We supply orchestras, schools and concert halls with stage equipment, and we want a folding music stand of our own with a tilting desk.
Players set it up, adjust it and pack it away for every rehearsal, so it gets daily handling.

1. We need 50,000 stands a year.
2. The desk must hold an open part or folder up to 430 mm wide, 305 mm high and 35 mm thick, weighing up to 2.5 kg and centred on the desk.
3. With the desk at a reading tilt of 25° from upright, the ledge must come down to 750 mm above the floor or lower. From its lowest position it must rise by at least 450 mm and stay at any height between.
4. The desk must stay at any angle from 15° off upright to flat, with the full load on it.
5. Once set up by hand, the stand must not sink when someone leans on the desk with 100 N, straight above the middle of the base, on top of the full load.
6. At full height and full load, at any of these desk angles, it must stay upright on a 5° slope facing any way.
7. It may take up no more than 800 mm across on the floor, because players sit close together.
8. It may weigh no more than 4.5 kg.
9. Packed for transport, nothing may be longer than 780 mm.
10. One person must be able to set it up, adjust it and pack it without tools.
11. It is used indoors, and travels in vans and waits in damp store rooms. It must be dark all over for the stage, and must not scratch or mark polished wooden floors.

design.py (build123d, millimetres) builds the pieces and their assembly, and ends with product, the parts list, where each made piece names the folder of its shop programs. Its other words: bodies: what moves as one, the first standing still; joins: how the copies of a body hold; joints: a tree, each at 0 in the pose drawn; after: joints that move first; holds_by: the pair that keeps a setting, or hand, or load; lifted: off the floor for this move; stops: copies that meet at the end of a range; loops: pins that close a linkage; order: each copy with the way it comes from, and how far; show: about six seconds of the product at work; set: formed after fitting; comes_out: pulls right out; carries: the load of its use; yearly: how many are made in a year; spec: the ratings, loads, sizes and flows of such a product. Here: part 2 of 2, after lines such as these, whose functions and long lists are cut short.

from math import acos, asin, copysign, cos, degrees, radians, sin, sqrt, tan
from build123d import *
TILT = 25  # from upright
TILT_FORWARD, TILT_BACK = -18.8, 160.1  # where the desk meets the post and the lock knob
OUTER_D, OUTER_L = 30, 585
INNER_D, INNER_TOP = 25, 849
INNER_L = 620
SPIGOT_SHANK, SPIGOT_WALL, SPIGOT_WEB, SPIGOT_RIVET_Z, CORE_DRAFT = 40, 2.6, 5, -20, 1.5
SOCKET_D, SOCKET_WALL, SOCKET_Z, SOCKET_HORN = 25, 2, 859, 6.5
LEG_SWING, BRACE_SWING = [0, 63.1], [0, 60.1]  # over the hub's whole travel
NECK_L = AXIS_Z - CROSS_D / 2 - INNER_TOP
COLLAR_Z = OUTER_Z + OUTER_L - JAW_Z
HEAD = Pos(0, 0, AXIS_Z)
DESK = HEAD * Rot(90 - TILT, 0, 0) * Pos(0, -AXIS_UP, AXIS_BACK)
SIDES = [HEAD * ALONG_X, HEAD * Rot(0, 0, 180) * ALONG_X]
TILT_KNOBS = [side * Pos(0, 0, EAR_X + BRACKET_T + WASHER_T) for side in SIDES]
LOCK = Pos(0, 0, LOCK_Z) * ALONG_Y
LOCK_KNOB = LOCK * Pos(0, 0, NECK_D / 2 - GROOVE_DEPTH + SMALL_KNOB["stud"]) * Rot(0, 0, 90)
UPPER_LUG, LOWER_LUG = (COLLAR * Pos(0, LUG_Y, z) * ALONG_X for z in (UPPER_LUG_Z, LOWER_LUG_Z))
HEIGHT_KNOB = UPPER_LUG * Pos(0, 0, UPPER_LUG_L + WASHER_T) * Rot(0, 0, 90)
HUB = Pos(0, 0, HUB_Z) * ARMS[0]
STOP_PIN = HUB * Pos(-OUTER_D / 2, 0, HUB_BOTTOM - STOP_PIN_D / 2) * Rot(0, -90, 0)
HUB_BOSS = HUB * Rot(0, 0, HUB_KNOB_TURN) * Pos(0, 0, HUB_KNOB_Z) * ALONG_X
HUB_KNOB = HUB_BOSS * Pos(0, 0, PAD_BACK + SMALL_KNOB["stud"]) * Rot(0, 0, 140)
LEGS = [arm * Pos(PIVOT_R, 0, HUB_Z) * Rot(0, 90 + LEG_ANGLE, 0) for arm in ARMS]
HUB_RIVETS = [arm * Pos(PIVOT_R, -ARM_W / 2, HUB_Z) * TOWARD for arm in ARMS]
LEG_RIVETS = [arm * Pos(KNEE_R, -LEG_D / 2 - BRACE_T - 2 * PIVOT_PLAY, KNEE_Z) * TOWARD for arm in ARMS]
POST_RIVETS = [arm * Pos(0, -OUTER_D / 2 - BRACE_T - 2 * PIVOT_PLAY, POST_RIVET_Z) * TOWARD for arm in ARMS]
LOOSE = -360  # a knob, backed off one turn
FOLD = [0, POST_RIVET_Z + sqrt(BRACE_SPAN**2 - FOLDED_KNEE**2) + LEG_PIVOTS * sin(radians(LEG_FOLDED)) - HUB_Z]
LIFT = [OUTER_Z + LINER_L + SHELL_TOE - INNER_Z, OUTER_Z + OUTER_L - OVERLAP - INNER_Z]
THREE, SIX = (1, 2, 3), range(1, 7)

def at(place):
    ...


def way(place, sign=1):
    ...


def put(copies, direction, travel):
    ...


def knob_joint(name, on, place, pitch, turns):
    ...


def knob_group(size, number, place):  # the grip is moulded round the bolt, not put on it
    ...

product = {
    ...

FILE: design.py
    "joints": [
        knob_joint("height knob", "post", HEIGHT_KNOB, 1.25, 6),
        {"name": "lift", "type": "turn-slide", "on": "post", "moves": "column", "at": [0, 0, COLLAR_Z], "axis": [0, 0, 1], "range": LIFT,
         "after": {"height knob": LOOSE}, "holds_by": ["Collar-1", "Inner tube-1"]},
        knob_joint("lock knob", "head", LOCK_KNOB, 1, 9),
        {"name": "head", "type": "turn-slide", "on": "column", "moves": "head", "at": at(HEAD), "axis": [0, 0, 1], "range": [0, INNER_TOP + NECK_L - SOCKET_Z],
         "comes_out": True, "after": {"lock knob": LOOSE}, "holds_by": ["Small bolt-2", "Spigot-1"]},
        knob_joint("right knob", "head", TILT_KNOBS[0], 1.25, 20),
        knob_joint("left knob", "head", TILT_KNOBS[1], 1.25, 20),
        {"name": "tilt", "type": "hinge", "on": "head", "moves": "desk", "at": at(HEAD), "axis": [-1, 0, 0], "range": [TILT_FORWARD - TILT, TILT_BACK - TILT],
         "after": {"right knob": LOOSE, "left knob": LOOSE}, "holds_by": ["Friction washer-1", "Bracket-1"]},  # the left pair holds as much
        knob_joint("hub knob", "hub", HUB_KNOB, 1, 7),
        {"name": "fold", "type": "slide", "on": "post", "moves": "hub", "at": at(HUB), "axis": [0, 0, 1], "range": FOLD,
         "lifted": True, "after": {"hub knob": LOOSE}, "holds_by": ["Hub pad-1", "Outer tube-1"]},
        *[{"name": f"leg {k}", "type": "hinge", "on": "hub", "moves": f"leg {k}", "at": at(place), "axis": way(place, -1), "range": LEG_SWING} for k, place in enumerate(HUB_RIVETS, 1)],
        *[{"name": f"brace {k}", "type": "hinge", "on": "post", "moves": f"brace {k}", "at": at(place), "axis": way(place), "range": BRACE_SWING} for k, place in enumerate(POST_RIVETS, 1)],
    ],
    "loops": [{"between": [f"brace {k}", f"leg {k}"], "at": at(place), "axis": way(place)} for k, place in enumerate(LEG_RIVETS, 1)],
    "stops": [
        {"joint": "lift.slide", "at": LIFT[0], "between": ["Stop shell-1", "Liner-1"]},
        {"joint": "lift.slide", "at": LIFT[1], "between": ["Stop shell-1", "Collar-1"]},
        {"joint": "head.slide", "at": 0, "between": ["Cross tube-1", "Spigot-1"]},
        {"joint": "tilt", "at": TILT_FORWARD - TILT, "between": ["Desk-1", "Inner tube-1"]},
        {"joint": "tilt", "at": TILT_BACK - TILT, "between": ["Desk-1", "Small knob-2"]},
        {"joint": "fold", "at": FOLD[0], "between": ["Hub-1", "Stop pin-1"]},
        {"joint": "fold", "at": FOLD[1], "between": ["Foot-1", "Brace-2"]},  # each foot meets the next leg's brace
    ],
    "order": [
        {"group": "head", "steps": [
            {"put": ["Socket-1"]},
            put("Weld nut-1", way(LOCK), 10),
            put("Cross tube-1", [0, 0, 1], 30),
            *[put(f"End plug-{k}", way(side), 20) for k, side in enumerate(SIDES, 1)]]},
        *[knob_group("Large", k, place) for k, place in enumerate((HEIGHT_KNOB, *TILT_KNOBS), 1)],
        *[knob_group("Small", k, place) for k, place in enumerate((HUB_KNOB, LOCK_KNOB), 1)],
        {"group": "top", "steps": [  # the brackets go on the head's pilots before the desk is riveted to them
            {"put": ["@head"]},
            *[put(copy, way(side), 40) for k, side in enumerate(SIDES, 1) for copy in (f"Friction washer-{k}", f"Bracket-{k}", f"Washer-{k + 1}", f"@Large knob {k + 1}")],
            put("Desk-1", way(DESK), 20),
            put(", ".join(f"Desk rivet-{k}" for k in SIX), way(DESK), 20)]},
        {"group": "column", "steps": [{"put": ["Inner tube-1"]}, put("Stop shell-1", [0, 1, 0], 20), put("Stop shell-2", [0, -1, 0], 20)]},
        {"group": "hub", "steps": [
            {"put": ["Hub-1"]},
            put("Flange nut-1", [0, 0, 1], 40),
            {"put": ["Hub pad-1"], "path": [way(HUB_BOSS, -5), [0, 0, -40]]}]},
        {"put": ["Outer tube-1"]},
        put("Stop pin-1", way(STOP_PIN), 10),
        put("Liner-1", [0, 0, -1], 30),
        put("@hub", [0, 0, 1], OUTER_L),
        *[step for k, leg_place, head in zip(THREE, LEGS, HUB_RIVETS) for step in (
            put(f"Leg-{k}", way(leg_place), 50),
            put(f"Hub rivet-{k}", way(head), 40),
            put(f"Brace-{k}", way(head), 20),
            put(f"Post rivet-{k}", way(head), 20),  # through brace, tube and liner; rolled on a horn that enters the tube's end
            put(f"Leg rivet-{k}", way(head), 40),
            put(f"Foot-{k}", way(leg_place), 40))],
        put("@Small knob 1", way(HUB_KNOB), 30),
        put("@column", [0, 0, 1], INNER_L),
        put("Collar-1", [0, 0, 1], INNER_L),
        put("Small nut-1, Large nut-1", way(UPPER_LUG, -1), 20),
        put("Small washer-1", way(LOWER_LUG), 20),
        put("Collar screw-1", way(LOWER_LUG), 40),
        put("Washer-1", way(UPPER_LUG), 20),
        put("@Large knob 1", way(UPPER_LUG), 40),
        put("Spigot-1", [0, 0, 1], SPIGOT_SHANK + 10),
        put("Blind rivet-1", [0, 1, 0], 20),
        put("@top", [0, 0, 1], 2 * NECK_L),
        put("@Small knob 2", way(LOCK), 30),
    ],
    "show": [
        {"move": {"height knob": LOOSE}, "seconds": 0.4},
        {"move": {"lift.slide": 300}, "seconds": 1},
        {"move": {"right knob": LOOSE, "left knob": LOOSE}, "seconds": 0.4},
        {"move": {"tilt": 45}, "seconds": 0.8},
        {"move": {"tilt": 0, "lift.slide": -150}, "seconds": 1},
        {"move": {"hub knob": LOOSE}, "seconds": 0.4},
        {"move": {"fold": FOLD[1] - 1}, "seconds": 1},
        {"move": {"fold": 0, "lift.slide": 0}, "seconds": 1},
        {"move": {name: 0 for name in ("height knob", "right knob", "left knob", "hub knob")}, "seconds": 0.4},
    ],
    "carries": [{"on": ["Desk-1"], "newtons": 28}],
    "spec": {"grams": 3800, "loads": [{"joint": "lift.slide", "newtons": 100}]},
}
